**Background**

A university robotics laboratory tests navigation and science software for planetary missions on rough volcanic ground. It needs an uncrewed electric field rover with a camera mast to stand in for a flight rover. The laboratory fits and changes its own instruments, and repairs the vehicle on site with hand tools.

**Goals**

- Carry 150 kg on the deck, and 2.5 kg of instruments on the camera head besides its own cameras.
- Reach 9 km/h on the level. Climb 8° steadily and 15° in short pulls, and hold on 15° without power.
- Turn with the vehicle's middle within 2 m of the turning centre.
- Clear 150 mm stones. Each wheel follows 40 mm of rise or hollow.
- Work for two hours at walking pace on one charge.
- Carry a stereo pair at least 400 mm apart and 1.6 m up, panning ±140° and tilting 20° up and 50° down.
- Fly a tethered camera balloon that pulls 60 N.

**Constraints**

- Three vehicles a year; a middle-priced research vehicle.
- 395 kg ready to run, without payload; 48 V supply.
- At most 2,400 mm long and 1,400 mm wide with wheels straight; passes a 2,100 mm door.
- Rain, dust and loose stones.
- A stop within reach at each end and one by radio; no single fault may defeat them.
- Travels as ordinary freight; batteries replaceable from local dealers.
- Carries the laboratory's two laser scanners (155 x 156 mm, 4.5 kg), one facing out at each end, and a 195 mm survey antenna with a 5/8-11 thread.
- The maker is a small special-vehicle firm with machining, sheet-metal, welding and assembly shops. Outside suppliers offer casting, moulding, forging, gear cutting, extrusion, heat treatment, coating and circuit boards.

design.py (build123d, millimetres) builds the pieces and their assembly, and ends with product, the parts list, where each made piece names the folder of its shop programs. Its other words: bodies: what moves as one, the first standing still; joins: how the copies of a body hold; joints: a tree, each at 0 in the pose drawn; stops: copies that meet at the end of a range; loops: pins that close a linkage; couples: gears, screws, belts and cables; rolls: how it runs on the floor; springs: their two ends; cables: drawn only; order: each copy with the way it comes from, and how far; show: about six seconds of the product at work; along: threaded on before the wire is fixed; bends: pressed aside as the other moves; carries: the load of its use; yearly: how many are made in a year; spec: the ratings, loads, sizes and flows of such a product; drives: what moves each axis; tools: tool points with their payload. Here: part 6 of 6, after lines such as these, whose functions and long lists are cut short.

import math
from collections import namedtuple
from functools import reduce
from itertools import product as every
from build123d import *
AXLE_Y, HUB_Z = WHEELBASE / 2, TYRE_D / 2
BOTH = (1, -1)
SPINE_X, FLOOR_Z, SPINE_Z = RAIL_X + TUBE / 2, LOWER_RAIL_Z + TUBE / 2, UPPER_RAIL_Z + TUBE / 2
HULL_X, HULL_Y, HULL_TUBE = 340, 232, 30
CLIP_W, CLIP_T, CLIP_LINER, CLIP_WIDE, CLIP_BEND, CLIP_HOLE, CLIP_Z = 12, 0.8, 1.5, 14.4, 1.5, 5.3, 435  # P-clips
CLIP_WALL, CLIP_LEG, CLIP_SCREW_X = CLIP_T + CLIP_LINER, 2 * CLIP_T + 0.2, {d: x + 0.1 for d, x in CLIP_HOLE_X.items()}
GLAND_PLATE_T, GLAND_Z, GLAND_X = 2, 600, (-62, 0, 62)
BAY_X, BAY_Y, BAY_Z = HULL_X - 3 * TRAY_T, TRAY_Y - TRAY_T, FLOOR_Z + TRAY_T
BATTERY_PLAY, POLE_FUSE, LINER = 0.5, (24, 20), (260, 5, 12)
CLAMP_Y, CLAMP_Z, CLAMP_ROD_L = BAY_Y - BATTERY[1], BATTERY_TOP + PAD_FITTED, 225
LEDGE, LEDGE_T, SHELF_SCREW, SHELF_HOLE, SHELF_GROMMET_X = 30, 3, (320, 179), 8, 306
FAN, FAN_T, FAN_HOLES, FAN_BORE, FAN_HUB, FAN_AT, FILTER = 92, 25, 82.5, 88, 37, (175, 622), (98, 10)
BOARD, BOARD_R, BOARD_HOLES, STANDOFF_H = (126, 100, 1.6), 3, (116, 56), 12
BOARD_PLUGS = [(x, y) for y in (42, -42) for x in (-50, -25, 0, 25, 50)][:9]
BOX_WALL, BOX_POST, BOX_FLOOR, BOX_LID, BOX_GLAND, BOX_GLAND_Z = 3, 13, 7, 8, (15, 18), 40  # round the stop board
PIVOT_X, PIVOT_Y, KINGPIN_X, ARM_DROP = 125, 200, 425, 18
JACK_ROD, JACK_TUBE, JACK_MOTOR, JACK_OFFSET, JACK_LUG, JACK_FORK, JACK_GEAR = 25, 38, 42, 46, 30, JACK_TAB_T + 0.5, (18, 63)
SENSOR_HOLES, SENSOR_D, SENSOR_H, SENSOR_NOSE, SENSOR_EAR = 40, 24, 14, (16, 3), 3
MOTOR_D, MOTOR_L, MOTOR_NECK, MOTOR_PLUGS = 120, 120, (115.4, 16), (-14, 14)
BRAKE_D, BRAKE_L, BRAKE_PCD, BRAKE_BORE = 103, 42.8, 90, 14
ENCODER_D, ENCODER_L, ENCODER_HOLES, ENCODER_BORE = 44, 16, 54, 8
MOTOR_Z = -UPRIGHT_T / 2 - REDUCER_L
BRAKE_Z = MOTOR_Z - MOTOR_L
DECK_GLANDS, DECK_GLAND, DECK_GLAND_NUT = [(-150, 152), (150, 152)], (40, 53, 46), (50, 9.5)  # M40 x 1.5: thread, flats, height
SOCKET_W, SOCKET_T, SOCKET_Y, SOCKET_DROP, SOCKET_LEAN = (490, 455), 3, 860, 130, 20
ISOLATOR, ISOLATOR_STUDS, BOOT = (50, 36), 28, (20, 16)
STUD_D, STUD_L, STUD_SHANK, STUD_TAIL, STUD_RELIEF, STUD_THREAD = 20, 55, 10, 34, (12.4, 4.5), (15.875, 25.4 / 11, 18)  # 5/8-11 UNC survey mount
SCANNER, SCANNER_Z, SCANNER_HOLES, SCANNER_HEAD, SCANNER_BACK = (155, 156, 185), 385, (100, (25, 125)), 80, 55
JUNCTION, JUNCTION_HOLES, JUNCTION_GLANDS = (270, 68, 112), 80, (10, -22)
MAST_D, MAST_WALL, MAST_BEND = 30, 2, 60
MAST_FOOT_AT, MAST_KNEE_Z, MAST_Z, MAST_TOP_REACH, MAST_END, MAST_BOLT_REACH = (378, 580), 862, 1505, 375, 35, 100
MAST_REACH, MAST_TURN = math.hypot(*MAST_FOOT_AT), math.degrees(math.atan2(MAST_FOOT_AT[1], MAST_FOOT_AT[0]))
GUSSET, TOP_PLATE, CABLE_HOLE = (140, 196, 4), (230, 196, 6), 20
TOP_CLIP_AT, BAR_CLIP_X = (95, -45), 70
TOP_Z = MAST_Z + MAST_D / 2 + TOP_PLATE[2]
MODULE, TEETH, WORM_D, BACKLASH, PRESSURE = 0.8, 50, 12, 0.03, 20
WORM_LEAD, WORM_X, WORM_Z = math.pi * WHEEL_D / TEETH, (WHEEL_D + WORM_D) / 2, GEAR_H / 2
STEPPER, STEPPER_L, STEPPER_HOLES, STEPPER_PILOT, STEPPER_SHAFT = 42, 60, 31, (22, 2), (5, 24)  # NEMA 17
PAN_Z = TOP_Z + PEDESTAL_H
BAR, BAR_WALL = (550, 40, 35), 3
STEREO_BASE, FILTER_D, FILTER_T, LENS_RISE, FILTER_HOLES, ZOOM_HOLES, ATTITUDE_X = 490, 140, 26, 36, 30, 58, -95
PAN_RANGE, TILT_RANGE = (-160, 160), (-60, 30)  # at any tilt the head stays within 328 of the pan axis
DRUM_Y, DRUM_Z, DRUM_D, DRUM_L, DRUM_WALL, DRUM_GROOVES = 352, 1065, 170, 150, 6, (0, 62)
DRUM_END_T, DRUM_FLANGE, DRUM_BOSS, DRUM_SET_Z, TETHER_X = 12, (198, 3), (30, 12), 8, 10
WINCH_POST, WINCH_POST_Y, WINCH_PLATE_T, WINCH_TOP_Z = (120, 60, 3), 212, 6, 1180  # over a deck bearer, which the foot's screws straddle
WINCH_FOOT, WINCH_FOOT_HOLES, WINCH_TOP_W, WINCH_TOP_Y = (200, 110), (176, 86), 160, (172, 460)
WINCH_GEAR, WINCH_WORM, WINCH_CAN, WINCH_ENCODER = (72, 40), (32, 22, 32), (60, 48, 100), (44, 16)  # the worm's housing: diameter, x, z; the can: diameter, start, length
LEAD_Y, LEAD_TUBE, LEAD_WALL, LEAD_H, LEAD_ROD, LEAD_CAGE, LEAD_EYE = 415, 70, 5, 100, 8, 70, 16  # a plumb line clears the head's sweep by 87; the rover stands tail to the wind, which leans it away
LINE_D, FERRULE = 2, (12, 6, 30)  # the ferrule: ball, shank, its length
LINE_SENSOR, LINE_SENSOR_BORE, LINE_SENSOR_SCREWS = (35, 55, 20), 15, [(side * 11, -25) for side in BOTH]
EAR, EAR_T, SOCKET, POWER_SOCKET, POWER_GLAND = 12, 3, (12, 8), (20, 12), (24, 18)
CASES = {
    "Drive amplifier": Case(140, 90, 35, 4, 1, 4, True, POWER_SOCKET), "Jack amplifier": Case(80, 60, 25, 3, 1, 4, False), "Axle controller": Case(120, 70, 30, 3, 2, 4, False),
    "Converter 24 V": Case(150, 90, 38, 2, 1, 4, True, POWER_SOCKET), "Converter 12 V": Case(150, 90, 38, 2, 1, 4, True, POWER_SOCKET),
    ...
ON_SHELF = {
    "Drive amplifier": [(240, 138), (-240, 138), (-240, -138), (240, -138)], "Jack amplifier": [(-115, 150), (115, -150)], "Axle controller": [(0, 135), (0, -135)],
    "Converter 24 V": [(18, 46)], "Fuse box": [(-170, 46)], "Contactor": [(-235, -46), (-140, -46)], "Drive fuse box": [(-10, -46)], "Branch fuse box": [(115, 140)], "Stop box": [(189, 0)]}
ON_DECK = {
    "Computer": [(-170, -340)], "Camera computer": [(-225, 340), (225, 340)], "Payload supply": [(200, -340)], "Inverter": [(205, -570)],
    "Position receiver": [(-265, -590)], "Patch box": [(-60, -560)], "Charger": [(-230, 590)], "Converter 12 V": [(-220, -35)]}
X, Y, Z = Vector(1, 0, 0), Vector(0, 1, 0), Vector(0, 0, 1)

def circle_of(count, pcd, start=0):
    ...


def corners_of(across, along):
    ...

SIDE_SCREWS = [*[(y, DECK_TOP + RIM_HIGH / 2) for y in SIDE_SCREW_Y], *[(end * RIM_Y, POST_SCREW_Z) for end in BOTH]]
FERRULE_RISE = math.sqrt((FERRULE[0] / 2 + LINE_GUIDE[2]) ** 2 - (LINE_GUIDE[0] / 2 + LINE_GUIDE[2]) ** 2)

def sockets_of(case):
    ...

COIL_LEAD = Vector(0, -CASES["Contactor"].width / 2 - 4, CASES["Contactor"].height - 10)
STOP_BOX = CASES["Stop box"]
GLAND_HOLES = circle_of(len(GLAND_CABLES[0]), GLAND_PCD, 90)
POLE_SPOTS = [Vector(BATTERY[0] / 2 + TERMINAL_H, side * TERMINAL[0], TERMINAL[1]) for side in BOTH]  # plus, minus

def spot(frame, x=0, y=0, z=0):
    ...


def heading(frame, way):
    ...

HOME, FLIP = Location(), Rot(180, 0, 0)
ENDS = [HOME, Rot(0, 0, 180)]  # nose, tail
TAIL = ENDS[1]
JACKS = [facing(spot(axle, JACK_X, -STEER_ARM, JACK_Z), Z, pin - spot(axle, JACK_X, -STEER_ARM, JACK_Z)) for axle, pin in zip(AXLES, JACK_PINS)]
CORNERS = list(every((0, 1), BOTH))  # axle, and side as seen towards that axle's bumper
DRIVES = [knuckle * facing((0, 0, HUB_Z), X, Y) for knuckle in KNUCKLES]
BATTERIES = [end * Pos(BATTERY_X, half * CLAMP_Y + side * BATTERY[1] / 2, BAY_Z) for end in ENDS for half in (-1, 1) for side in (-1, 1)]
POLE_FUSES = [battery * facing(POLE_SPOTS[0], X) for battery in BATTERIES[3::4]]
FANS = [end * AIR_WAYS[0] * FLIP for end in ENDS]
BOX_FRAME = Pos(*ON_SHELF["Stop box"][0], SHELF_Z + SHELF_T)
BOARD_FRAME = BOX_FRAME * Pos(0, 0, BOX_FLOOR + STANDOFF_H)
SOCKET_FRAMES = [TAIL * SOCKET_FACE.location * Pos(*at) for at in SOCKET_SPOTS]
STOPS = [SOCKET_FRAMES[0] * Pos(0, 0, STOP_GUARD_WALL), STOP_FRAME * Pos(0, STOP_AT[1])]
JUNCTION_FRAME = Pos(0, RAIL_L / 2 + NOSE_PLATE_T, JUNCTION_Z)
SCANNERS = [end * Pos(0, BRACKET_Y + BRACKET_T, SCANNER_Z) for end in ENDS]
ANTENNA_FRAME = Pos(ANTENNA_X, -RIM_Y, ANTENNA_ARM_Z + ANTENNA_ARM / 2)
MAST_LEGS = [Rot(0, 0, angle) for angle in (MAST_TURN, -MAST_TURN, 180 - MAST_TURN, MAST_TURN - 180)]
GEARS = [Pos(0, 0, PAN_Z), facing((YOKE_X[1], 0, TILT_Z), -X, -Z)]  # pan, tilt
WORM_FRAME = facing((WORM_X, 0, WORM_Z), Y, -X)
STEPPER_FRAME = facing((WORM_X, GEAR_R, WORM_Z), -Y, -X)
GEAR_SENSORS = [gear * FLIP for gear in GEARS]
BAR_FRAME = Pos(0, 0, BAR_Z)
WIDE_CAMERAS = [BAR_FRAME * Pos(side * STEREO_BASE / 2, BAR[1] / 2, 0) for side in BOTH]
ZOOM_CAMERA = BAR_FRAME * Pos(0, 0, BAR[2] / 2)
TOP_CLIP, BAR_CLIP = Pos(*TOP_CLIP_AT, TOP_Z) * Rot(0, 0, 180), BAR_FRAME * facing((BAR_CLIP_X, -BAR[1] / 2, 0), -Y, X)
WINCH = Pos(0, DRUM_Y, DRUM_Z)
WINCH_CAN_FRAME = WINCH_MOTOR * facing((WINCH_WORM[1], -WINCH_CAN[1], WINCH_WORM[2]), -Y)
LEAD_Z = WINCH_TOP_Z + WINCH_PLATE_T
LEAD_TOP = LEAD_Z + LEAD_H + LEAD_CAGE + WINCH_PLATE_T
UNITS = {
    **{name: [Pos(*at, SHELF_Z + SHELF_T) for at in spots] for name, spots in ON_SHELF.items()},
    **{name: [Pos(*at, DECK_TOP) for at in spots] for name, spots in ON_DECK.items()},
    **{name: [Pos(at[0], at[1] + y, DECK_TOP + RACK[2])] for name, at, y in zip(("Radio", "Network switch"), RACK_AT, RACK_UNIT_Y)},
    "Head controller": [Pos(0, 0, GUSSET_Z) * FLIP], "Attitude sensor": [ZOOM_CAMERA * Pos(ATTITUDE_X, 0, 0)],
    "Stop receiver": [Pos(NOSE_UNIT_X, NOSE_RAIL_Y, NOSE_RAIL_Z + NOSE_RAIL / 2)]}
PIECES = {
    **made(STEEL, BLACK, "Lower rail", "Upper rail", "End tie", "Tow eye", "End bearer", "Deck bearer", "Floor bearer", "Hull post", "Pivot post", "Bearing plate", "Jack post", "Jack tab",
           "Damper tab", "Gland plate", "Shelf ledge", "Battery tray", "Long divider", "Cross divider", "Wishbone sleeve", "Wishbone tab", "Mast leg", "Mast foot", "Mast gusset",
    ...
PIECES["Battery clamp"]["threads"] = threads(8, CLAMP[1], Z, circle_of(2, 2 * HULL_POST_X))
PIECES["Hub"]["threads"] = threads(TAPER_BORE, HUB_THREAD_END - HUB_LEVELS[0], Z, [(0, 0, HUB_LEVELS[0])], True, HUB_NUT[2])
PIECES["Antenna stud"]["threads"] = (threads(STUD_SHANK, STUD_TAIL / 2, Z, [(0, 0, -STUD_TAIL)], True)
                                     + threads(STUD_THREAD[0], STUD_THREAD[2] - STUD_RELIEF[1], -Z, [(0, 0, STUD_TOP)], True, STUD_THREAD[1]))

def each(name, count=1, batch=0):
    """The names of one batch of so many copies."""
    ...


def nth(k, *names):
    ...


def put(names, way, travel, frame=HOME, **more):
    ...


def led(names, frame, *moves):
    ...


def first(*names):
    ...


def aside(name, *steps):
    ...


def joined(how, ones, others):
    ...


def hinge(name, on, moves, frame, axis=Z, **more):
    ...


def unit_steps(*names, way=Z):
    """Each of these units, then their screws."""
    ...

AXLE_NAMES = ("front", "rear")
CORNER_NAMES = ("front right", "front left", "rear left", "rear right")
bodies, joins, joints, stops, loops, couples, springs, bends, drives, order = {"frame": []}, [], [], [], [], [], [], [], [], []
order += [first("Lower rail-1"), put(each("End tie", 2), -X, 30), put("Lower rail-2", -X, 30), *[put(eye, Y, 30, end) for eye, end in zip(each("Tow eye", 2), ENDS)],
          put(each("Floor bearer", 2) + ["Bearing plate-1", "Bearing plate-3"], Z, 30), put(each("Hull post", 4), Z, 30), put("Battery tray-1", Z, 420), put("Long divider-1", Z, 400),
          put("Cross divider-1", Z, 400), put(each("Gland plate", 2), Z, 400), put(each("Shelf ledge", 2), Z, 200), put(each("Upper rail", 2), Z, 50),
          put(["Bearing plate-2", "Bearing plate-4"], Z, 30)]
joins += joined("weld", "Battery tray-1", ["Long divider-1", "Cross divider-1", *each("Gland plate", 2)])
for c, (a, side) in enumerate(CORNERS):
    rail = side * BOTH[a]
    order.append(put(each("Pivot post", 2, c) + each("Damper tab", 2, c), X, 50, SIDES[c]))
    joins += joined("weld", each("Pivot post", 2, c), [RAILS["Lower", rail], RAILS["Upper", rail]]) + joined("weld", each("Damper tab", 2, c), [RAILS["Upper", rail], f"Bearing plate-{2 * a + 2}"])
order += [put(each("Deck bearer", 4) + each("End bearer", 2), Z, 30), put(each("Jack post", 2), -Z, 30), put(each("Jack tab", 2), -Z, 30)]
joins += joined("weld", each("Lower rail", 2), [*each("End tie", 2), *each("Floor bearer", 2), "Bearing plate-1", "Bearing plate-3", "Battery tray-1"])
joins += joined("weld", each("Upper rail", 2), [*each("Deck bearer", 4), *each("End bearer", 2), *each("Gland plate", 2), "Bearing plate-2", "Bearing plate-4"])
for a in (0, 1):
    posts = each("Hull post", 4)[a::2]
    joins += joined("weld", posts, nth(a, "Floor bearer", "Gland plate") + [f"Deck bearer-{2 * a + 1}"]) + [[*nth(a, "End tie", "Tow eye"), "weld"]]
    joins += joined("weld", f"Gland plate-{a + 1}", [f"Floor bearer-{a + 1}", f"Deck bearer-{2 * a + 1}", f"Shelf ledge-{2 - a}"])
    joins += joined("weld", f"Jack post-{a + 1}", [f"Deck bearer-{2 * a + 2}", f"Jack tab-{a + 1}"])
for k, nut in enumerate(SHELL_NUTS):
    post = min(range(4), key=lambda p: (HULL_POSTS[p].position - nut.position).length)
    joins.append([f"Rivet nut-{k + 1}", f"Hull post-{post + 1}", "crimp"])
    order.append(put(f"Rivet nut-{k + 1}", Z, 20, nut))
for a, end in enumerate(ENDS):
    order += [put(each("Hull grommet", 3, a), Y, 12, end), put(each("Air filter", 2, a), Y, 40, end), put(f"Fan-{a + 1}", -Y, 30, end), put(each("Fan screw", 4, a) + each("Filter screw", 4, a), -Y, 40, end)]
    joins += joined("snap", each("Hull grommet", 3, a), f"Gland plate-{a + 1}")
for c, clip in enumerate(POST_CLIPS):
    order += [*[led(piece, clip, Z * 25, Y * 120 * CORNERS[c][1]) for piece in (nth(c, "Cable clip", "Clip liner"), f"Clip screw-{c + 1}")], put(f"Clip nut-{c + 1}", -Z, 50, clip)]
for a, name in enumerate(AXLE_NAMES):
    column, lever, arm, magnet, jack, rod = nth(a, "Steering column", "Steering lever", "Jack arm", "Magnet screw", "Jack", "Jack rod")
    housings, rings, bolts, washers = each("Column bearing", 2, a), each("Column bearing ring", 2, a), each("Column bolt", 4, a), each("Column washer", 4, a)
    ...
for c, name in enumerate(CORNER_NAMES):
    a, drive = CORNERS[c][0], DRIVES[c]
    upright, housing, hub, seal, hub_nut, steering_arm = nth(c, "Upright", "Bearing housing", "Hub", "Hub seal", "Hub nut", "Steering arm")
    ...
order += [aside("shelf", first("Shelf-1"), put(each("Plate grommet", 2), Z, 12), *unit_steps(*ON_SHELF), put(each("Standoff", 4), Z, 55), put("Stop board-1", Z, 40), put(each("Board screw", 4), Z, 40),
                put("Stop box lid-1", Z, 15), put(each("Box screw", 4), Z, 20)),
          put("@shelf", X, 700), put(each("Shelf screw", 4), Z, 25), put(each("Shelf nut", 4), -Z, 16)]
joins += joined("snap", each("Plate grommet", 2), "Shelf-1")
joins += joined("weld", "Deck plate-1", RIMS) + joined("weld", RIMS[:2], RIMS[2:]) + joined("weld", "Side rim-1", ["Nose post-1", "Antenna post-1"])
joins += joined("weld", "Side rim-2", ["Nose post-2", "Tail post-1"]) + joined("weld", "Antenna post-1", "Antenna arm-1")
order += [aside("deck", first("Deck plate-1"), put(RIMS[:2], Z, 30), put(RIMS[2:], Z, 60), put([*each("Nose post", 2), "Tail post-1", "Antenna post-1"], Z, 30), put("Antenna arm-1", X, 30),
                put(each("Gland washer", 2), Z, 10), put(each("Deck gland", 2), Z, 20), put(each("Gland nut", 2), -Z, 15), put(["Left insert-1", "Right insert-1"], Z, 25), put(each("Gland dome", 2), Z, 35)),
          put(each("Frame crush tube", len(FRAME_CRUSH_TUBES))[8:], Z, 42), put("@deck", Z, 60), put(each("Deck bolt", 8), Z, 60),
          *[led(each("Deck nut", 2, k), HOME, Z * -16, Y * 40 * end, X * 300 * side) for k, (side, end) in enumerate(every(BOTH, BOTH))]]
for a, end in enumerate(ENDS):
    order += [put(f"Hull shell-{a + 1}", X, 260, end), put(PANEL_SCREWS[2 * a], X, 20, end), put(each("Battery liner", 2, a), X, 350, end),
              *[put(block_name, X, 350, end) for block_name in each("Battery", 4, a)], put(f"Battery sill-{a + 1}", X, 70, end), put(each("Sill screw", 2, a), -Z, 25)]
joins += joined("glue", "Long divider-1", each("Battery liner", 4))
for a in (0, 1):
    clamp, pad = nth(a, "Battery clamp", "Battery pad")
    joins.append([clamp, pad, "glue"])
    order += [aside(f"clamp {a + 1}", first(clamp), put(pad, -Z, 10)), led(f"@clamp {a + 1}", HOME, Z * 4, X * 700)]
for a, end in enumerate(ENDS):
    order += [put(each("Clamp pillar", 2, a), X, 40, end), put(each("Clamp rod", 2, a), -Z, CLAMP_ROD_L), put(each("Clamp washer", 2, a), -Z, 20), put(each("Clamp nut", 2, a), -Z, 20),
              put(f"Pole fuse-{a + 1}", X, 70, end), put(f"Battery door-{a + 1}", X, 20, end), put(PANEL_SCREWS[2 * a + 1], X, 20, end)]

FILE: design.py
# ---- Bumpers, scanners and both ends
joins += joined("weld", "Rail stub-1", ["Nose plate-1", "Nose rail-1"]) + joined("weld", "Stop plate-1", "Stop hood-1")
order += [aside("nose plate", first("Nose plate-1"), put("Rail stub-1", Y, 20), put("Nose rail-1", Y, 20), *unit_steps("Stop receiver")),
          put("@nose plate", Y, 30), put(each("Plate screw", 4), Y, 25), *[led(each("Plate nut", 2, k), HOME, Y * -12, X * -60 * side) for k, side in enumerate(BOTH)],
          put("Junction box-1", Y, 30), led(each("Junction screw", 2), HOME, Y * -60, Z * 200),
          aside("socket plate", first("Socket plate-1"), put("Stop guard-1", Z, 20, STOPS[0]), put(["Stop button-1", "Stop mushroom-1", "Charge socket-1"], Z, 75, STOPS[0]),
                put(["Isolator-1", "Panel nut-1", "Panel nut-3"], -Z, 45, STOPS[0]), put("Panel nut-4", Z, 30, STOPS[0])),
          put("@socket plate", -Y, 100), put(each("Socket bolt", 2), Z, 60), led(each("Socket nut", 2), HOME, Z * -150, Y * -200),
          aside("nose stop", first("Stop plate-1"), put("Stop hood-1", Y, 20), put(["Stop button-2", "Stop mushroom-2"], Y, 100), put("Panel nut-2", -Y, 45)),
          put("@nose stop", Y, 50), put(each("Stop screw", 2), Y, 60)]
for a, end in enumerate(ENDS):
    joins += joined("press", f"Bumper-{a + 1}", each("Bumper plug", 2, a))
    order += [led(each("Frame crush tube", 4, a), end, Z * 45, Y * 400), put(each("Bumper stay", 2, a), Y, 130, end), led(each("Stay crush tube", 10, a), end, Z * 30, Y * 400),
              put(each("Stay bolt", 4, a), -Z, 95), *[led(each(piece, 4, a), end, Z * 80, Y * 400) for piece in ("Stay washer", "Stay nut")],
              *[put(piece, Z, 30) for piece in (each("Bumper saddle", 2, a), f"Bumper-{a + 1}", each("Saddle washer", 2, a))], put(each("Bumper bolt", 2, a), -Z, 95), put(each("Bumper nut", 2, a), Z, 20),
              *[put(plug, X * side, 20, end) for plug, side in zip(each("Bumper plug", 2, a), BOTH)],
              put(f"Scanner bracket-{a + 1}", X, 200, end), put(each("Bracket bolt", 4, a), Z, 50), put(each("Bracket nut", 4, a), -Z, 14),
              led(nth(a, "Scanner", "Scanner window"), end, Z * 10, Y * 170), put(each("Scanner screw", 4, a), -Y, 15, end)]

# ---- Winch and deck load
STAND = ["Winch foot-1", "Winch post-1", "Winch top-1", "Fairlead tube-1"]
joins += [[*pair, "weld"] for pair in zip(STAND, STAND[1:])] + joined("weld", each("Fairlead rod", 4), ["Fairlead tube-1", "Fairlead eye-1"])
joins += [["Drum bush-1", "Winch hanger-1", "press"], ["Line guide-1", "Fairlead eye-1", "glue"], ["Line ferrule-1", "Line guide-1", "rests"]]
bodies["drum"] = ["Drum-1", "Driven end-1", "Idle end-1", *each("Drum screw", 4), "Drum set screw-1", "Drum pin-1", "Winch shaft-1"]
joints.append(hinge("winch", "frame", "drum", WINCH, X))
# The winch pulls 116 N on the bare drum and 100 N on a full one; a 2 m balloon pulls 60 N in a wind of 8 m/s.
drives.append({"joint": "winch", "by": ["Winch gearbox-1", "Winch shaft-1"], "rated": 10, "peak": 15, "speed": 180, "brake": True})  # no brake: its worm locks itself
order += [aside("winch stand", first(STAND[0]), *[put(piece, Z, 20) for piece in (*STAND[1:], each("Fairlead rod", 4), "Fairlead eye-1", "Line guide-1")],
                put("Line sensor-1", -Y, 60), put(each("Line sensor screw", 2), Z, 15), put("Line ferrule-1", Z, 40)),
          put("@winch stand", Z, 30), put(each("Winch screw", 4), Z, 15),
          aside("drum", first("Drum-1"), put("Driven end-1", X, 20), put("Idle end-1", -X, 20), put(each("Drum screw", 4)[::2], -Z, 15), put(each("Drum screw", 4)[1::2], Z, 15)),
          aside("winch", first("Winch hanger-1"), put("Drum bush-1", X, 10), put("@drum", -Z, 120), put("Drum pin-1", -X, 25), put(["Winch gearbox-1", "Winch motor-1", "Winch shaft-1"], X, 40),
                put(each("Winch motor screw", 4), X, 45), put("Drum set screw-1", -Z, 15)),
          *unit_steps(*ON_DECK), put("@winch", Y, 220), put(each("Hanger screw", 4), Z, 15),  # the winch overhangs a camera computer
          put(each("Rack", 2), Z, 80), put(each("Rack screw", 8), Z, 12), *unit_steps("Radio", "Network switch")]

# ---- Mast: MIG welds, in a jig
joins += joined("weld", "Mast gusset-1", each("Mast leg", 4)) + [[*nth(k, "Mast leg", piece), "weld"] for k in range(4) for piece in ("Mast foot", "Mast crush tube")]
order += [aside("mast", first("Mast gusset-1"), put(each("Mast leg", 4), Z, 30), put(each("Mast crush tube", 4), Z, 35), put(each("Mast foot", 4), -Z, 20), *unit_steps("Head controller", way=-Z)),
          put(each("Rim crush tube", 8), Z, 52), put("@mast", Z, 700), put(each("Foot bolt", 8), -Z, 75), put(each("Foot nut", 8), Z, 14)]

# ---- Pan and tilt
for g, (name, gear, on) in enumerate(zip(("pan", "tilt"), GEARS, ("frame", "pan"))):
    case, lid, spindle, wheel, worm, spacer, washer, screw = nth(g, "Gear housing", "Gear lid", "Spindle", "Worm wheel", "Worm", "Spindle spacer", "End washer", "End screw")
    races, rings, thrust, (key, clutch, shim) = each("Spindle bearing", 2, g), each("Spindle bearing ring", 2, g), nth(g, "Thrust bearing", "Thrust bearing ring"), nth(g, "Key", "Clutch ring", "Shim")
    stepper, tail, magnet = nth(g, "Stepper", "Stepper rotor"), nth(g, "Worm bearing", "Worm bearing ring"), f"Magnet-{g + 1}"
    sensor, sensor_screws = f"Angle sensor-{g + 3}", each("Sensor screw", 2, g + 2)
    seal, lid_seal, sensor_seal, pin = nth(g, "Spindle seal", "Lid seal", "Sensor seal", "Stop pin")
    bodies[on] += [case, lid, seal, lid_seal, sensor_seal, pin, *races, stepper[0], tail[0], thrust[0], shim, sensor, *sensor_screws, *each("Lid screw", 3, g), *each("Stepper screw", 4, g)]
    bodies[name] = [spindle, wheel, spacer, washer, screw, magnet, *rings, key, clutch]
    bodies[f"{name} worm"] = [worm, stepper[1], tail[1], thrust[1], f"Worm screw-{g + 1}"]
    joins += joined("press", lid, [seal, pin]) + joined("press", spindle, rings) + [[worm, thrust[1], "press"], [spindle, magnet, "glue"]]  # only inner rings are pressed, and on the bench
    joins += [[case, races[0], "glue"], [lid, races[1], "glue"]]  # the outer rings slide in, with a retaining compound that lets go when warmed
    joins += joined("press", clutch, [spindle, wheel])  # sprung between the two, and meant to slip under overload
    joints += [hinge(name, on, name, gear * Pos(0, 0, WORM_Z), Z * BOTH[g], range=(PAN_RANGE, TILT_RANGE)[g]), hinge(f"{name} worm", on, f"{name} worm", gear * WORM_FRAME)]
    couples.append({"follows": f"{name} worm", "drive": name, "ratio": -TEETH * BOTH[g], "between": [worm, wheel]})
    drives.append({"joint": name, "by": stepper, "rated": 6, "peak": 8, "speed": (35, 12)[g], "brake": True})  # no brake: the worm locks itself
    order += [aside(f"{name} worm", first(worm), put(thrust, Y, 10, gear)),
              aside(f"{name} motor", first(*stepper), put(shim, -Y, 25, gear), put(f"@{name} worm", -Y, 25, gear), put(f"Worm screw-{g + 1}", -X, 8, gear)),
              aside(f"{name} spindle", first(spindle), put(magnet, -Z, 8, gear), {"put": [clutch], "in_place": "opened"}, put(wheel, -Z, 30, gear),
                    put([races[0], rings[0]], -Z, 12, gear), put([races[1], rings[1]], Z, 35, gear)),
              aside(f"{name} lid", first(lid), put([seal, pin], Z, 12, gear), put(lid_seal, -Z, 12, gear)),
              aside(f"{name} gear", first(case), put(tail, Y, 70, gear), put(f"@{name} spindle", Z, 45, gear), put(f"@{name} lid", Z, 35, gear), put(each("Lid screw", 3, g), Z, 15, gear),
                    {**led(f"@{name} motor", gear, Y * 7 * WORM_LEAD, Y * 50), "lead": WORM_LEAD, "at": spot(gear * WORM_FRAME)}, put(each("Stepper screw", 4, g), Y, 70, gear),
                    put(sensor_seal, -Z, 10, gear), put(sensor, -Z, 10, gear), put(sensor_screws, -Z, 12, gear), put(spacer, Z, 25, gear), put(key, X, 8, gear))]
CAMERAS = [nth(k, "Filter wheel", "Wide camera", "Wide lens", "Wide glass") for k in (0, 1)]
ATTITUDE = unit_steps("Attitude sensor")
bodies["pan"] += ["Yoke-1", "Cheek-1", *each("Cheek screw", 2), *each("Housing screw", 4)]
bodies["tilt"] += ["Tilt arm-1", "Camera bar-1", "Bar clip-1", "Bar clip liner-1", "Bar clip screw-1", *each("Bar screw", 2), *sum(CAMERAS, []), *each("Camera screw", 4), "Zoom camera-1", "Zoom lens-1", *each("Zoom screw", 2), *ATTITUDE[0]["put"], *ATTITUDE[1]["put"]]
joins += joined("snap", "Head grommet-1", "Top plate-1")
order += [aside("head", first("Top plate-1"), put("Head grommet-1", -Z, 12), put("Pedestal-1", Z, 20), put("@pan gear", Z, 30), put(each("Pedestal screw", 4), -Z, 35), put("Yoke-1", Z, 25), put("End washer-1", Z, 30), put("End screw-1", Z, 35),
                put("Cheek-1", X, 20), put(each("Cheek screw", 2), X, 20), put("@tilt gear", -X, 100), put(each("Housing screw", 4), X, 15), put("Tilt arm-1", -X, 80), put("End washer-2", -X, 10), put("End screw-2", -X, 15)),
          put("@head", Z, 30), put(each("Top bolt", 4), Z, 55), put(each("Top nut", 4), -Z, 14), put("Camera bar-1", Z, 20), put(each("Bar screw", 2), Z, 50),
          put(sum(CAMERAS, []), Y, 80), put(each("Camera screw", 4), -Y, 50), put(["Zoom camera-1", "Zoom lens-1"], Z, 30), put(each("Zoom screw", 2), Z, 12), *ATTITUDE,
          put(["Cable clip-5", "Clip liner-5"], Z, 20), put("Top clip screw-1", Z, 20), put(["Bar clip-1", "Bar clip liner-1"], -Y, 20), put("Bar clip screw-1", -Y, 20)]

# ---- Boards, antenna and wheels
order += [*[step for a, side in enumerate(BOTH) for step in (put(f"Side board-{a + 1}", X * side, 20), put(each("Side screw", len(SIDE_SCREWS), a), X * side, 16))],
          put("Nose board-1", Y, 20), put(each("Nose screw", 4), Y, 16), put("Tail board-1", -Y, 20), put(each("Tail screw", 2), -Y, 16),
          put("Antenna stud-1", Z, 40), put("Stud nut-1", -Z, 20), put("Antenna-1", Z, 25)]
for c, drive in enumerate(DRIVES):
    order += [put(nth(c, "Rim", "Tyre"), Z, 140, drive), put(each("Wheel bolt", 4, c), Z, 35, drive), put(f"Hub cap-{c + 1}", Z, 20, drive)]
    joins.append([*nth(c, "Hub", "Hub cap"), "snap"])

# ---- Electrics. The battery, isolator and contactor leads are single cores; every other cable holds both poles. All are tied to the frame between their clips; the ties are left out
# 48 V  two strings of four 38 Ah blocks (16 mm2, booted terminals, a 100 A fuse on each plus pole) -> fuse box -> isolator -> fuse box -> two contactors in series (200 A, 25 mm2)
#       -> drive fuse box -> four drive amplifiers (25 A, 50 A peak, 2 x 4 mm2) and two jack amplifiers (10 A, 2 x 1 mm2).
#       Behind the isolator the fuse box feeds the 24 V converter (20 A, 2 x 2.5 mm2) and the 12 V one (15 A, 2 x 1.5 mm2); before it, it takes the charging socket (20 A, 2 x 2.5 mm2).
# 24 V  converter, 25 A (2 x 4 mm2) -> branch fuse box -> two fans (1 A each); -> stop board (5.3 A on a blade fuse of 7.5) -> contactor coils, axle controllers and brakes (1 A each);
#       -> payload supply (16 A on a fuse of 20, 2 x 2.5 mm2) -> both scanners, head controller, winch (4 A, limited to 6), inverter, charger, each on its own fuse
# 12 V  converter, 20 A -> patch box (14 A) -> computer, camera computers, position receiver, switch and radio, each on its own fuse, with its data in the same cable
#  5 V  from each amplifier, controller or computer, for its own encoder or sensor
# Wheel motor <- drive amplifier, power cable. Brake and encoder <- the same amplifier, signal cable and the motor's inner leads.
# Jack <- jack amplifier. Steering sensor -> axle controller, which commands its three amplifiers and answers the computer by CAN.
# Pan and tilt steppers and their angle sensors <- head controller <- computer, by RS-485. Winch motor <- the payload supply's driver <- computer, by RS-485.
# The winch's encoder (in the motor's cable) and the line sensor -> the same driver, which reads the line's pull from the motor's current. It stops hauling with 3 m out, where the
# balloon is unhooked, then creeps until the ferrule is in the sensor's ring.
# Cameras and attitude sensor -> camera computers. Scanners -> computer, the nose's through the junction box. Antenna -> position receiver.
# Both stop buttons and the radio stop receiver lie in series in two channels of the stop board. The charging socket's lock-out breaks the feed of both, so start works again after a charge.
# Either channel sets the brakes, drops both contactors and shuts the payload supply's outlets for head and winch. The board restarts only if its relays and both contactors have opened.
def on(body, *points):
    return [(body, Vector(point)) for point in points]


def fixed(*points):
    return on("frame", *points)


def cable(d, corners, finish="black rubber"):
    """Straight runs between corners, each rounded to four diameters where there is room; a corner (body, point, way) is passed as given."""
    runs = [b[1] - a[1] for a, b in zip(corners, corners[1:])]
    wanted = [0, *[0 if corner[2:] else 4 * d * math.tan(math.radians(come.get_angle(go)) / 2) for corner, come, go in zip(corners[1:], runs, runs[1:])], 0]
    room = [1, *[min(1, (run.length - 0.5) / (a + b or 1)) for run, a, b in zip(runs, wanted, wanted[1:])], 1]
    through = []
    for k, ((body, here, *way), come, go) in enumerate(zip(corners, [runs[0], *runs], [*runs, runs[-1]])):
        back = wanted[k] * min(room[k:k + 2])
        ends = [(here - come.normalized() * back, come), (here + go.normalized() * back, go)] if back > 1 else [(here, way[0] if way else go)]
        through += [[body, point, direction.normalized()] for point, direction in ends]
    return {"d": d, "finish": finish, "through": through}


def socket(name, k, copy=0):
    return spot(UNITS[name][copy] * Pos(*sockets_of(CASES[name])[k]), z=CASES[name].plug[1])


def level(point, z):
    return Vector(Vector(point).X, Vector(point).Y, z)


def rising(plug, z):
    return fixed(plug, level(plug, z))


def hop(d, a, b, z, *by, finish="black rubber"):
    """From one upright plug to another, at a height z and by the given places."""
    return cable(d, rising(a, z) + fixed(*[level(place, z) for place in by]) + rising(b, z)[::-1], finish)


def inside(frame, *points):
    return [spot(frame, *point) for point in points]


def from_board(k, z):
    """From a plug of the stop board, out through its gland and up."""
    x, y = BOARD_PLUGS[k]
    side, wall = math.copysign(1, y), STOP_BOX.width / 2
    inner, bend = inside(BOX_FRAME, (x, side * (wall - BOX_WALL), BOX_GLAND_Z), (x, side * (wall + BOX_GLAND[1] + 20), BOX_GLAND_Z))
    return [("frame", spot(BOARD_FRAME, x, y, BOARD[2]), Z), ("frame", inner, Y * side), *rising(bend, z)]


def out_of_hull(end, start, x, across, up):
    """On from the shelf through one of the hull's grommets."""
    return start + fixed(*inside(end, (x + across, BAY_Y - 85, start[-1][1].Z), (x + across, BAY_Y - 35, GLAND_Z + up), (x + across, HULL_Y + 45, GLAND_Z + up)))


def onto_deck(gland, way, low, high):
    """From below the deck up through one way of a gland."""
    return rising(level(Vector(DECK_GLANDS[gland]) + Vector(GLAND_HOLES[way]), low), high)


LOOM_Z, DECK_LOOM_Z, SPINE_RUN, RED, GREY = (620, 630), (935, 1010), (45, 560), "red rubber", "grey rubber"
FRONT_AXLE, RADIO_STOP, NOSE_STOP, ENABLE, SUPPLY, COIL_A, COIL_B, REAR_AXLE, TAIL_STOP = range(len(BOARD_PLUGS))
POLES = [[spot(battery * Pos(pole), x=-3) for pole in POLE_SPOTS] for battery in BATTERIES]  # plus, minus
cables = []

# ---- Batteries, controllers, jacks and wheel drives of each axle
for a, (name, end) in enumerate(zip(AXLE_NAMES, ENDS)):
    string, along, lane = POLES[4 * a:4 * a + 4], heading(end, Y), SHELF_GROMMET_X - 2
    cables += [cable(8, fixed(low[0] + along * 8, high[1] - along * 8), RED) for low, high in zip(string, string[1:])]
    pole_z = string[0][1].Z
    leads = ([spot(POLE_FUSES[a], z=lane - POLE_FUSES[0].position.X) - along * POLE_FUSE[0] / 2], [string[0][1] + along * 8, spot(end, lane, -CLAMP_Y - 45, pole_z)])
    for start, side, finish in zip(leads, BOTH, (RED, "black rubber")):
        plug = socket("Fuse box", (9, 6)[a] + (side < 0))
        cables.append(cable(8, fixed(*start) + rising(spot(end, lane, 7 * side, pole_z), LOOM_Z[0]) + rising(plug, LOOM_Z[0])[::-1], finish))
    controller = [socket("Axle controller", k if a else 5 - k, a) for k in range(6)]
    jack_amplifier = [socket("Jack amplifier", 2 - k if a else k, a) for k in range(3)]
    cables += [hop(6, socket("Drive fuse box", (6, 2)[a]), jack_amplifier[0], LOOM_Z[0]), hop(4, controller[2], jack_amplifier[2], LOOM_Z[0] - 30, finish=GREY),
               cable(5, from_board((FRONT_AXLE, REAR_AXLE)[a], LOOM_Z[0] - 15) + rising(controller[3], LOOM_Z[0] - 15)[::-1], GREY),
               cable(5, rising(controller[4], LOOM_Z[0]) + onto_deck(0, (4, 3)[a], LOOM_Z[0], DECK_LOOM_Z[1]) + rising(socket("Computer", 4 + a), DECK_LOOM_Z[1])[::-1], GREY),
               cable(6, out_of_hull(end, rising(jack_amplifier[1], GLAND_Z + 8), GLAND_X[0], 0, 8) + fixed(*inside(end, (-180, 300, 608), (-250, 330, 665), (-250, 516, 665), (-320, 516, 665)))
                     + on(f"{name} jack", *inside(JACKS[a], (-40, JACK_OFFSET, 0), (JACK_GEAR[0] - 10, JACK_OFFSET, 0)))),
               cable(4, rising(controller[1], GLAND_Z + 9)
                     + fixed(*inside(end, (0, HULL_Y + 45, GLAND_Z + 9), (0, 330, 665), (0, AXLE_Y - 62, 665), (0, AXLE_Y - 62, 704), (0, AXLE_Y - SENSOR_D / 2, 704))), GREY),
               cable(3, rising(socket("Branch fuse box", (2, 0)[a]), FAN_AT[1]) + fixed(*inside(FANS[a], (0, 0, FAN_T + 40), (0, 0, FAN_T))))]
    for side in BOTH:
        c = CORNERS.index((a, side))
        spots = ON_SHELF["Drive amplifier"]
        amplifier = [socket("Drive amplifier", k if spots[c][0] > 0 else 3 - k, c) for k in range(4)]
        upright, drive = f"{CORNER_NAMES[c]} upright", DRIVES[c]
        cables += [hop(10, socket("Drive fuse box", (7, 5, 1, 3)[c]), amplifier[3], LOOM_Z[1]), hop(4, controller[0 if side > 0 else 5], amplifier[0], LOOM_Z[0] - 25, finish=GREY)]
        for d, plug, across, inner, finish in ((10, amplifier[1], 6, MOTOR_PLUGS[side < 0], "black rubber"), (7, amplifier[2], -6, MOTOR_PLUGS[side > 0], "black rubber")):
            x, mouth = side * (GLAND_X[2] + across), Vector(inner, MOTOR_D / 2 + 14, MOTOR_Z - 50)
            clip_x, low = side * (SPINE_X - 8 - CLIP_WALL), CLIP_Z + math.copysign(8.5 - d / 2, across)
            fast = inside(end, (x, 100 - across, LOOM_Z[0] - 10), (x, BAY_Y - 35, GLAND_Z - 3), (x, HULL_Y + 60, GLAND_Z - 3), (clip_x, 335, low), (clip_x, AXLE_Y - PIVOT_Y + 30, low))
            slack = [*fixed(spot(end, side * 42, 510, low)), ("frame", spot(end, side * 42, AXLE_Y - 30, low), heading(end, Y))]  # for full lock at either end of the travel
            cables.append(cable(d, rising(plug, LOOM_Z[0] - 10) + fixed(*fast) + slack + [(upright, spot(drive * Pos(mouth), z=z), heading(drive, Z)) for z in (-70, 0)], finish))
        back, gap = BRAKE_Z - BRAKE_L, (BRAKE_D + MOTOR_NECK[0]) / 4
        cables += [cable(2, on(upright, *inside(drive, (0, -ENCODER_D / 2, back - 9), (0, -gap, back - 9), (0, -gap, BRAKE_Z))), GREY),
                   cable(2, on(upright, *inside(drive, (-38, 0, back), (-38, 0, back - 10), (-gap, 0, back - 10), (-gap, 0, BRAKE_Z))), RED)]

# ---- The shelf, the stop chain and the tail's sockets
cables += [hop(10, socket("Fuse box", 0), socket("Contactor", 0), LOOM_Z[1], finish=RED), hop(10, socket("Contactor", 1), socket("Contactor", 0, 1), LOOM_Z[1], finish=RED),
           hop(10, socket("Contactor", 1, 1), socket("Drive fuse box", 0), LOOM_Z[1], finish=RED), hop(10, socket("Fuse box", 4), socket("Drive fuse box", 4), LOOM_Z[1]),
           hop(8, socket("Fuse box", 11), socket("Converter 24 V", 0), LOOM_Z[0]), hop(10, socket("Converter 24 V", 1), socket("Branch fuse box", 3), LOOM_Z[0] - 10, finish=RED),
           cable(5, from_board(SUPPLY, LOOM_Z[0] - 10) + rising(socket("Branch fuse box", 1), LOOM_Z[0] - 10)[::-1]),
           cable(4, fixed(spot(SOCKET_FRAMES[2], 10, 0, -35), spot(STOPS[0], -10, 0, -35)), GREY)]
for k, contactor in zip((COIL_A, COIL_B), UNITS["Contactor"]):
    lead = spot(contactor * Pos(COIL_LEAD))
    cables.append(cable(4, from_board(k, LOOM_Z[0] - 20) + rising(lead - Y * 20, LOOM_Z[0] - 20)[::-1] + fixed(lead), GREY))
STUDS = [SOCKET_FRAMES[1] * Pos(*at, -SOCKET_T - ISOLATOR[1] - BOOT[1]) for at in circle_of(2, ISOLATOR_STUDS, 90)]
for d, frame, start, across, up, finish in ((5, STOPS[0] * Pos(0, 0, -44), from_board(TAIL_STOP, LOOM_Z[0]), -9, 5, GREY), (10, STUDS[0], rising(socket("Fuse box", 1), LOOM_Z[1]), 9.5, 0, RED),
                                            (10, STUDS[1], rising(socket("Fuse box", 2), LOOM_Z[1]), 1.5, -9, RED),
                                            (8, SOCKET_FRAMES[2] * Pos(0, 0, -44), rising(socket("Fuse box", 3), LOOM_Z[0]), -9, -4, "black rubber")):
    x = -frame.position.X
    lane = math.copysign(SPINE_RUN[0] - 12, x) if abs(x) > 1 else -SPINE_RUN[0] - 2
    cables.append(cable(d, out_of_hull(TAIL, start, GLAND_X[1], across, up)
                        + fixed(*inside(TAIL, (lane, 370, SPINE_RUN[1] + up), (lane, 660, SPINE_RUN[1] + up), (x, 720, 600 + up)), *inside(frame, (0, 0, -60), (0, 0, 0))), finish))
receiver = socket("Stop receiver", 0)
cables += [cable(5, out_of_hull(HOME, from_board(RADIO_STOP, LOOM_Z[0] - 15), GLAND_X[1], -7, -2)
                 + fixed((-SPINE_RUN[0], 370, SPINE_RUN[1]), (-SPINE_RUN[0], 735, SPINE_RUN[1]), (-170, 735, 620), (receiver.X, 800, 700)) + rising(receiver, 700)[::-1], GREY),
           cable(5, from_board(NOSE_STOP, 640) + onto_deck(1, 0, 640, 810) + fixed((357, 215, 790), (357, 500, 765), *inside(STOPS[1], (0, 0, -120), (0, 0, -44))), GREY)]

# ---- Scanners
HOOD_Z = SCANNER[2] + 7
cables += [cable(5, fixed(spot(SCANNERS[0], side * 62, 30, HOOD_Z), spot(SCANNERS[0], side * 95, 42, HOOD_Z + 4), spot(JUNCTION_FRAME, side * 95, JUNCTION[1] + 16, -22))) for side in BOTH]
supply = [socket("Payload supply", k) for k in range(10)]
trunks = [inside(JUNCTION_FRAME, *[(JUNCTION[0] / 2 + out, JUNCTION[1] / 2 - 6, z) for out in (30, 70)]) for z in JUNCTION_GLANDS]
for end, d, approach, lane, across, up, gland, plug in (
        (HOME, 8, [*trunks[0], (205, 735, 600), (SPINE_RUN[0], 735, SPINE_RUN[1])], (SPINE_RUN[0], 0), 6, -4, (0, 0), socket("Computer", 3)),
        (HOME, 5, [*trunks[1], (205, 735, 585), (SPINE_RUN[0] + 4, 735, SPINE_RUN[1] - 15)], (SPINE_RUN[0] + 4, -15), GLAND_X[2], 9, (1, 1), supply[7]),
        (TAIL, 5, inside(SCANNERS[1], (35, 8, HOOD_Z), (35, -60, HOOD_Z), (SPINE_RUN[0] + 4, -170, 160)), (SPINE_RUN[0] + 4, -15), GLAND_X[2], 9, (0, 2), socket("Computer", 2)),
        (TAIL, 5, inside(SCANNERS[1], (-35, 8, HOOD_Z), (-35, -60, HOOD_Z), (-SPINE_RUN[0] - 4, -170, 160)), (-SPINE_RUN[0] - 4, -15), GLAND_X[0] + 7, 7, (1, 2), supply[0])):
    inward = inside(end, (lane[0], 370, SPINE_RUN[1] + lane[1]), (across, HULL_Y + 45, GLAND_Z + up), (across, BAY_Y - 60, GLAND_Z + up))
    cables.append(cable(d, fixed(*approach, *inward) + onto_deck(*gland, LOOM_Z[0], 1025) + rising(plug, 1025)[::-1]))

# ---- Deck
patch = [socket("Patch box", k) for k in range(7)]
motor_plug = spot(WINCH_CAN_FRAME, z=WINCH_CAN[2] + WINCH_ENCODER[1] + SOCKET[1])
sensor_plug = Vector(0, LEAD_Y + LINE_SENSOR[0] / 2 - LINE_SENSOR[1] - SOCKET[1], LEAD_TOP - WINCH_PLATE_T - LINE_SENSOR[2] / 2)
aerial = spot(ANTENNA_FRAME, -45, 0, STUD_L - 4)
cables += [cable(8, rising(socket("Branch fuse box", 4), LOOM_Z[0] - 10) + onto_deck(1, 4, LOOM_Z[0] - 10, 965) + fixed((120, 60, 965), (120, -200, 965)) + rising(supply[1], 965)[::-1], RED),
           cable(4, from_board(ENABLE, 650) + onto_deck(1, 3, 650, 975) + fixed((128, 60, 975), (128, -200, 975)) + rising(supply[6], 975)[::-1], GREY),
           cable(7, rising(socket("Fuse box", 8), LOOM_Z[1]) + onto_deck(0, 1, LOOM_Z[1], 830) + fixed((-100, 125, 830), (-100, -10, 830)) + rising(socket("Converter 12 V", 1), 830)[::-1]),
           cable(8, rising(socket("Converter 12 V", 0), 850) + fixed((-100, -100, 850), (30, -200, 850), (30, -440, DECK_LOOM_Z[0])) + rising(patch[6], DECK_LOOM_Z[0])[::-1], RED),
           hop(5, socket("Computer", 7), supply[8], DECK_LOOM_Z[0] + 15, (120, -400), finish=GREY),
           hop(6, patch[0], socket("Position receiver", 1), DECK_LOOM_Z[0] - 10), hop(6, patch[1], socket("Computer", 1), DECK_LOOM_Z[0] + 10),
           hop(6, patch[2], socket("Network switch", 3), DECK_LOOM_Z[1], finish=GREY), hop(5, socket("Computer", 0), socket("Network switch", 0), DECK_LOOM_Z[1] - 10, finish="blue rubber"),
           hop(6, patch[5], socket("Radio", 1), DECK_LOOM_Z[1] + 25, (60, -250)),
           hop(6, patch[3], socket("Camera computer", 2, 0), DECK_LOOM_Z[1] - 20, (-30, -250), (-95, -60), (-105, 230)),
           hop(6, patch[4], socket("Camera computer", 0, 1), DECK_LOOM_Z[1] - 20, (20, -250), (100, -60), (130, 90), (185, 150)),
           hop(7, supply[5], socket("Inverter", 1), DECK_LOOM_Z[0], finish=RED),
           cable(6, rising(supply[4], DECK_LOOM_Z[0]) + fixed((125, -215, DECK_LOOM_Z[0]), (60, -150, 790), (85, -20, 790), (85, 260, 790), (0, 300, 790), (0, 500, 790), (-110, 590, 890)) + rising(socket("Charger", 1), 890)[::-1], RED),
           cable(7, rising(supply[2], 1060) + fixed((motor_plug.X, -120, motor_plug.Z), motor_plug)),
           cable(4, rising(supply[9], 1045) + fixed((0, WINCH_TOP_Y[0] - 12, 1045), (0, WINCH_TOP_Y[0] - 12, LEAD_Z + 8), level(sensor_plug - Y * 20, LEAD_Z + 8), sensor_plug - Y * 20, sensor_plug), GREY),
           cable(5, rising(aerial, aerial.Z - 26) + fixed((400, -645, aerial.Z - 26), (-200, -645, 900)) + rising(socket("Position receiver", 0), 900)[::-1]),
           cable(LINE_D, fixed((TETHER_X, DRUM_Y + DRUM_D / 2 + 1, DRUM_Z), (TETHER_X, DRUM_Y + DRUM_D / 2 + 1, DRUM_Z + 30), (0, LEAD_Y, LEAD_Z + LEAD_H), (0, LEAD_Y, LEAD_TOP + FERRULE_RISE)), "white nylon")]  # the tether's turns are left out


# ---- Mast and head
def down_leg(k, beside, over):
    """Tied along one leg of the mast, from its top to just above the deck load."""
    low = DECK_LOOM_Z[1] + 20
    reach = MAST_TOP_REACH + (MAST_REACH - MAST_TOP_REACH) * (MAST_Z - low) / (MAST_Z - MAST_KNEE_Z)
    return fixed(*inside(MAST_LEGS[k], (230, beside, MAST_Z + over), (MAST_TOP_REACH - 8 + over, beside, MAST_Z + over), (reach + over, beside, low)))


LEG_SIDE = MAST_D / 2 + 4
head = [socket("Head controller", k) for k in range(6)]
UNDER_HEAD, ARM_Z = head[0].Z - 26, MAST_Z - MAST_D / 2 - 6
stepper_plugs = [inside(gear * STEPPER_FRAME, (0, 0, -STEPPER_L - 6), (0, 0, -STEPPER_L - 46)) for gear in GEARS]
cables += [cable(6, rising(supply[3], DECK_LOOM_Z[1]) + down_leg(1, -LEG_SIDE, 0)[::-1] + fixed((45, -130, ARM_Z - 15), (head[4].X, -60, UNDER_HEAD)) + rising(head[4], UNDER_HEAD)[::-1]),
           cable(5, rising(socket("Computer", 6), DECK_LOOM_Z[1]) + down_leg(3, LEG_SIDE, 0)[::-1] + fixed((-45, -130, ARM_Z - 15), (head[3].X, -60, UNDER_HEAD)) + rising(head[3], UNDER_HEAD)[::-1], GREY),
           cable(4, fixed(*stepper_plugs[0], level(stepper_plugs[0][1], UNDER_HEAD)) + rising(head[1], UNDER_HEAD)[::-1]),
           cable(3, fixed((0, 0, PAN_Z - SENSOR_H), (0, 0, MAST_Z - 3), (-85, 0, MAST_Z - 3), (-85, 0, UNDER_HEAD)) + rising(head[0], UNDER_HEAD)[::-1], GREY)]


def head_loop(across, up):
    """The slack that pan and tilt use up, from beside the head to just past the top plate's clip."""
    clip, shift = spot(TOP_CLIP, z=8 + CLIP_WALL), Vector(across, 0, up)
    return [("frame", Vector(130, -130, 1690) + shift, Vector(1, -1, -0.5)), *fixed(*[point + shift for point in (Vector(215, -205, 1640), Vector(200, -205, 1555), clip - Y * 100, clip + Y * 60)])]


for d, (plug, out), socket_k, across, up, finish in ((4, stepper_plugs[1], 2, 0, 5.8, "black rubber"), (3, inside(GEAR_SENSORS[1], (0, 0, SENSOR_H), (0, 0, SENSOR_H + 40)), 5, 6.2, 0, GREY)):
    loop, edge = head_loop(across, up), Vector(TOP_PLATE[0] / 2 + 25 + across, TOP_CLIP_AT[1] + 60)
    cables.append(cable(d, on("pan", plug, out) + loop + fixed(level(edge, loop[-1][1].Z), level(edge, UNDER_HEAD)) + rising(head[socket_k], UNDER_HEAD)[::-1], finish))
BAR_BACK = -BAR[1] / 2 - 85
for plug, way, (across, up), target in zip((*[spot(camera, 0, -70 - SOCKET[1], LENS_RISE) for camera in WIDE_CAMERAS], spot(ZOOM_CAMERA, 0, -65 - SOCKET[1], 22), socket("Attitude sensor", 0)), (-Y, -Y, -Y, Z),
                                           corners_of(5, 5), [socket("Camera computer", k, copy) for k, copy in ((1, 1), (1, 0), (2, 1), (0, 0))]):
    clip, high = spot(BAR_CLIP, across, 0, 6 + CLIP_WALL + up), plug.Z + 20 * way.Z
    leaving = [plug, *[level(plug, high)] * (way == Z), Vector(plug.X, BAR_BACK + up, high), Vector(clip.X, BAR_BACK + up, high), level(clip, high)]
    hanging = [point + X * across + Y * up for point in (Vector(130, 130, TOP_Z + 10), Vector(205, 265, TOP_Z - 10), Vector(212, 280, 1380), *[Vector(x, DRUM_Y + 120 - 2 * across, DECK_LOOM_Z[1]) for x in (190, target.X)] * (target.X < 0))]  # to the left computer, ahead of the drum
    cables.append(cable(5, on("tilt", *leaving) + [("tilt", clip - Z * 20, -Z)] + head_loop(across, up) + fixed(*hanging) + rising(target, DECK_LOOM_Z[1])[::-1]))
product = {
    "name": "Four-wheel-steer field rover with camera mast", "yearly": 3, "pieces": PIECES, "bodies": bodies, "joins": joins, "joints": joints, "stops": stops, "loops": loops,
    "couples": couples, "springs": springs, "bends": bends, "drives": drives, "cables": cables, "order": order,
    "rolls": {"along": [0, 1, 0], "wheels": [[f"{name} wheel", f"Tyre-{c + 1}"] for c, name in enumerate(CORNER_NAMES)]},
    "tools": [{"on": "Camera bar-1", "at": spot(BAR_FRAME), "payload_kg": 2.5}],  # on top of the bar's own cameras
    "carries": [{"on": ["Deck plate-1"], "newtons": 1500}],  # the rated payload of 150 kg
    "show": [{"move": {"roll": 900}, "seconds": 1.5},
             {"move": {"front steering": -50, "rear steering": 50, "pan": 110, "tilt": -35}, "seconds": 1.2},
             {"move": {"front steering": 30, "rear steering": -30, "pan": -40, "tilt": 15}, "seconds": 1.5},
             {"move": {"front steering": 0, "rear steering": 0, "pan": 0, "tilt": 0, "roll": 0, "winch": 360}, "seconds": 2}],
    "spec": {"grams": 395000, "volts": 48}}
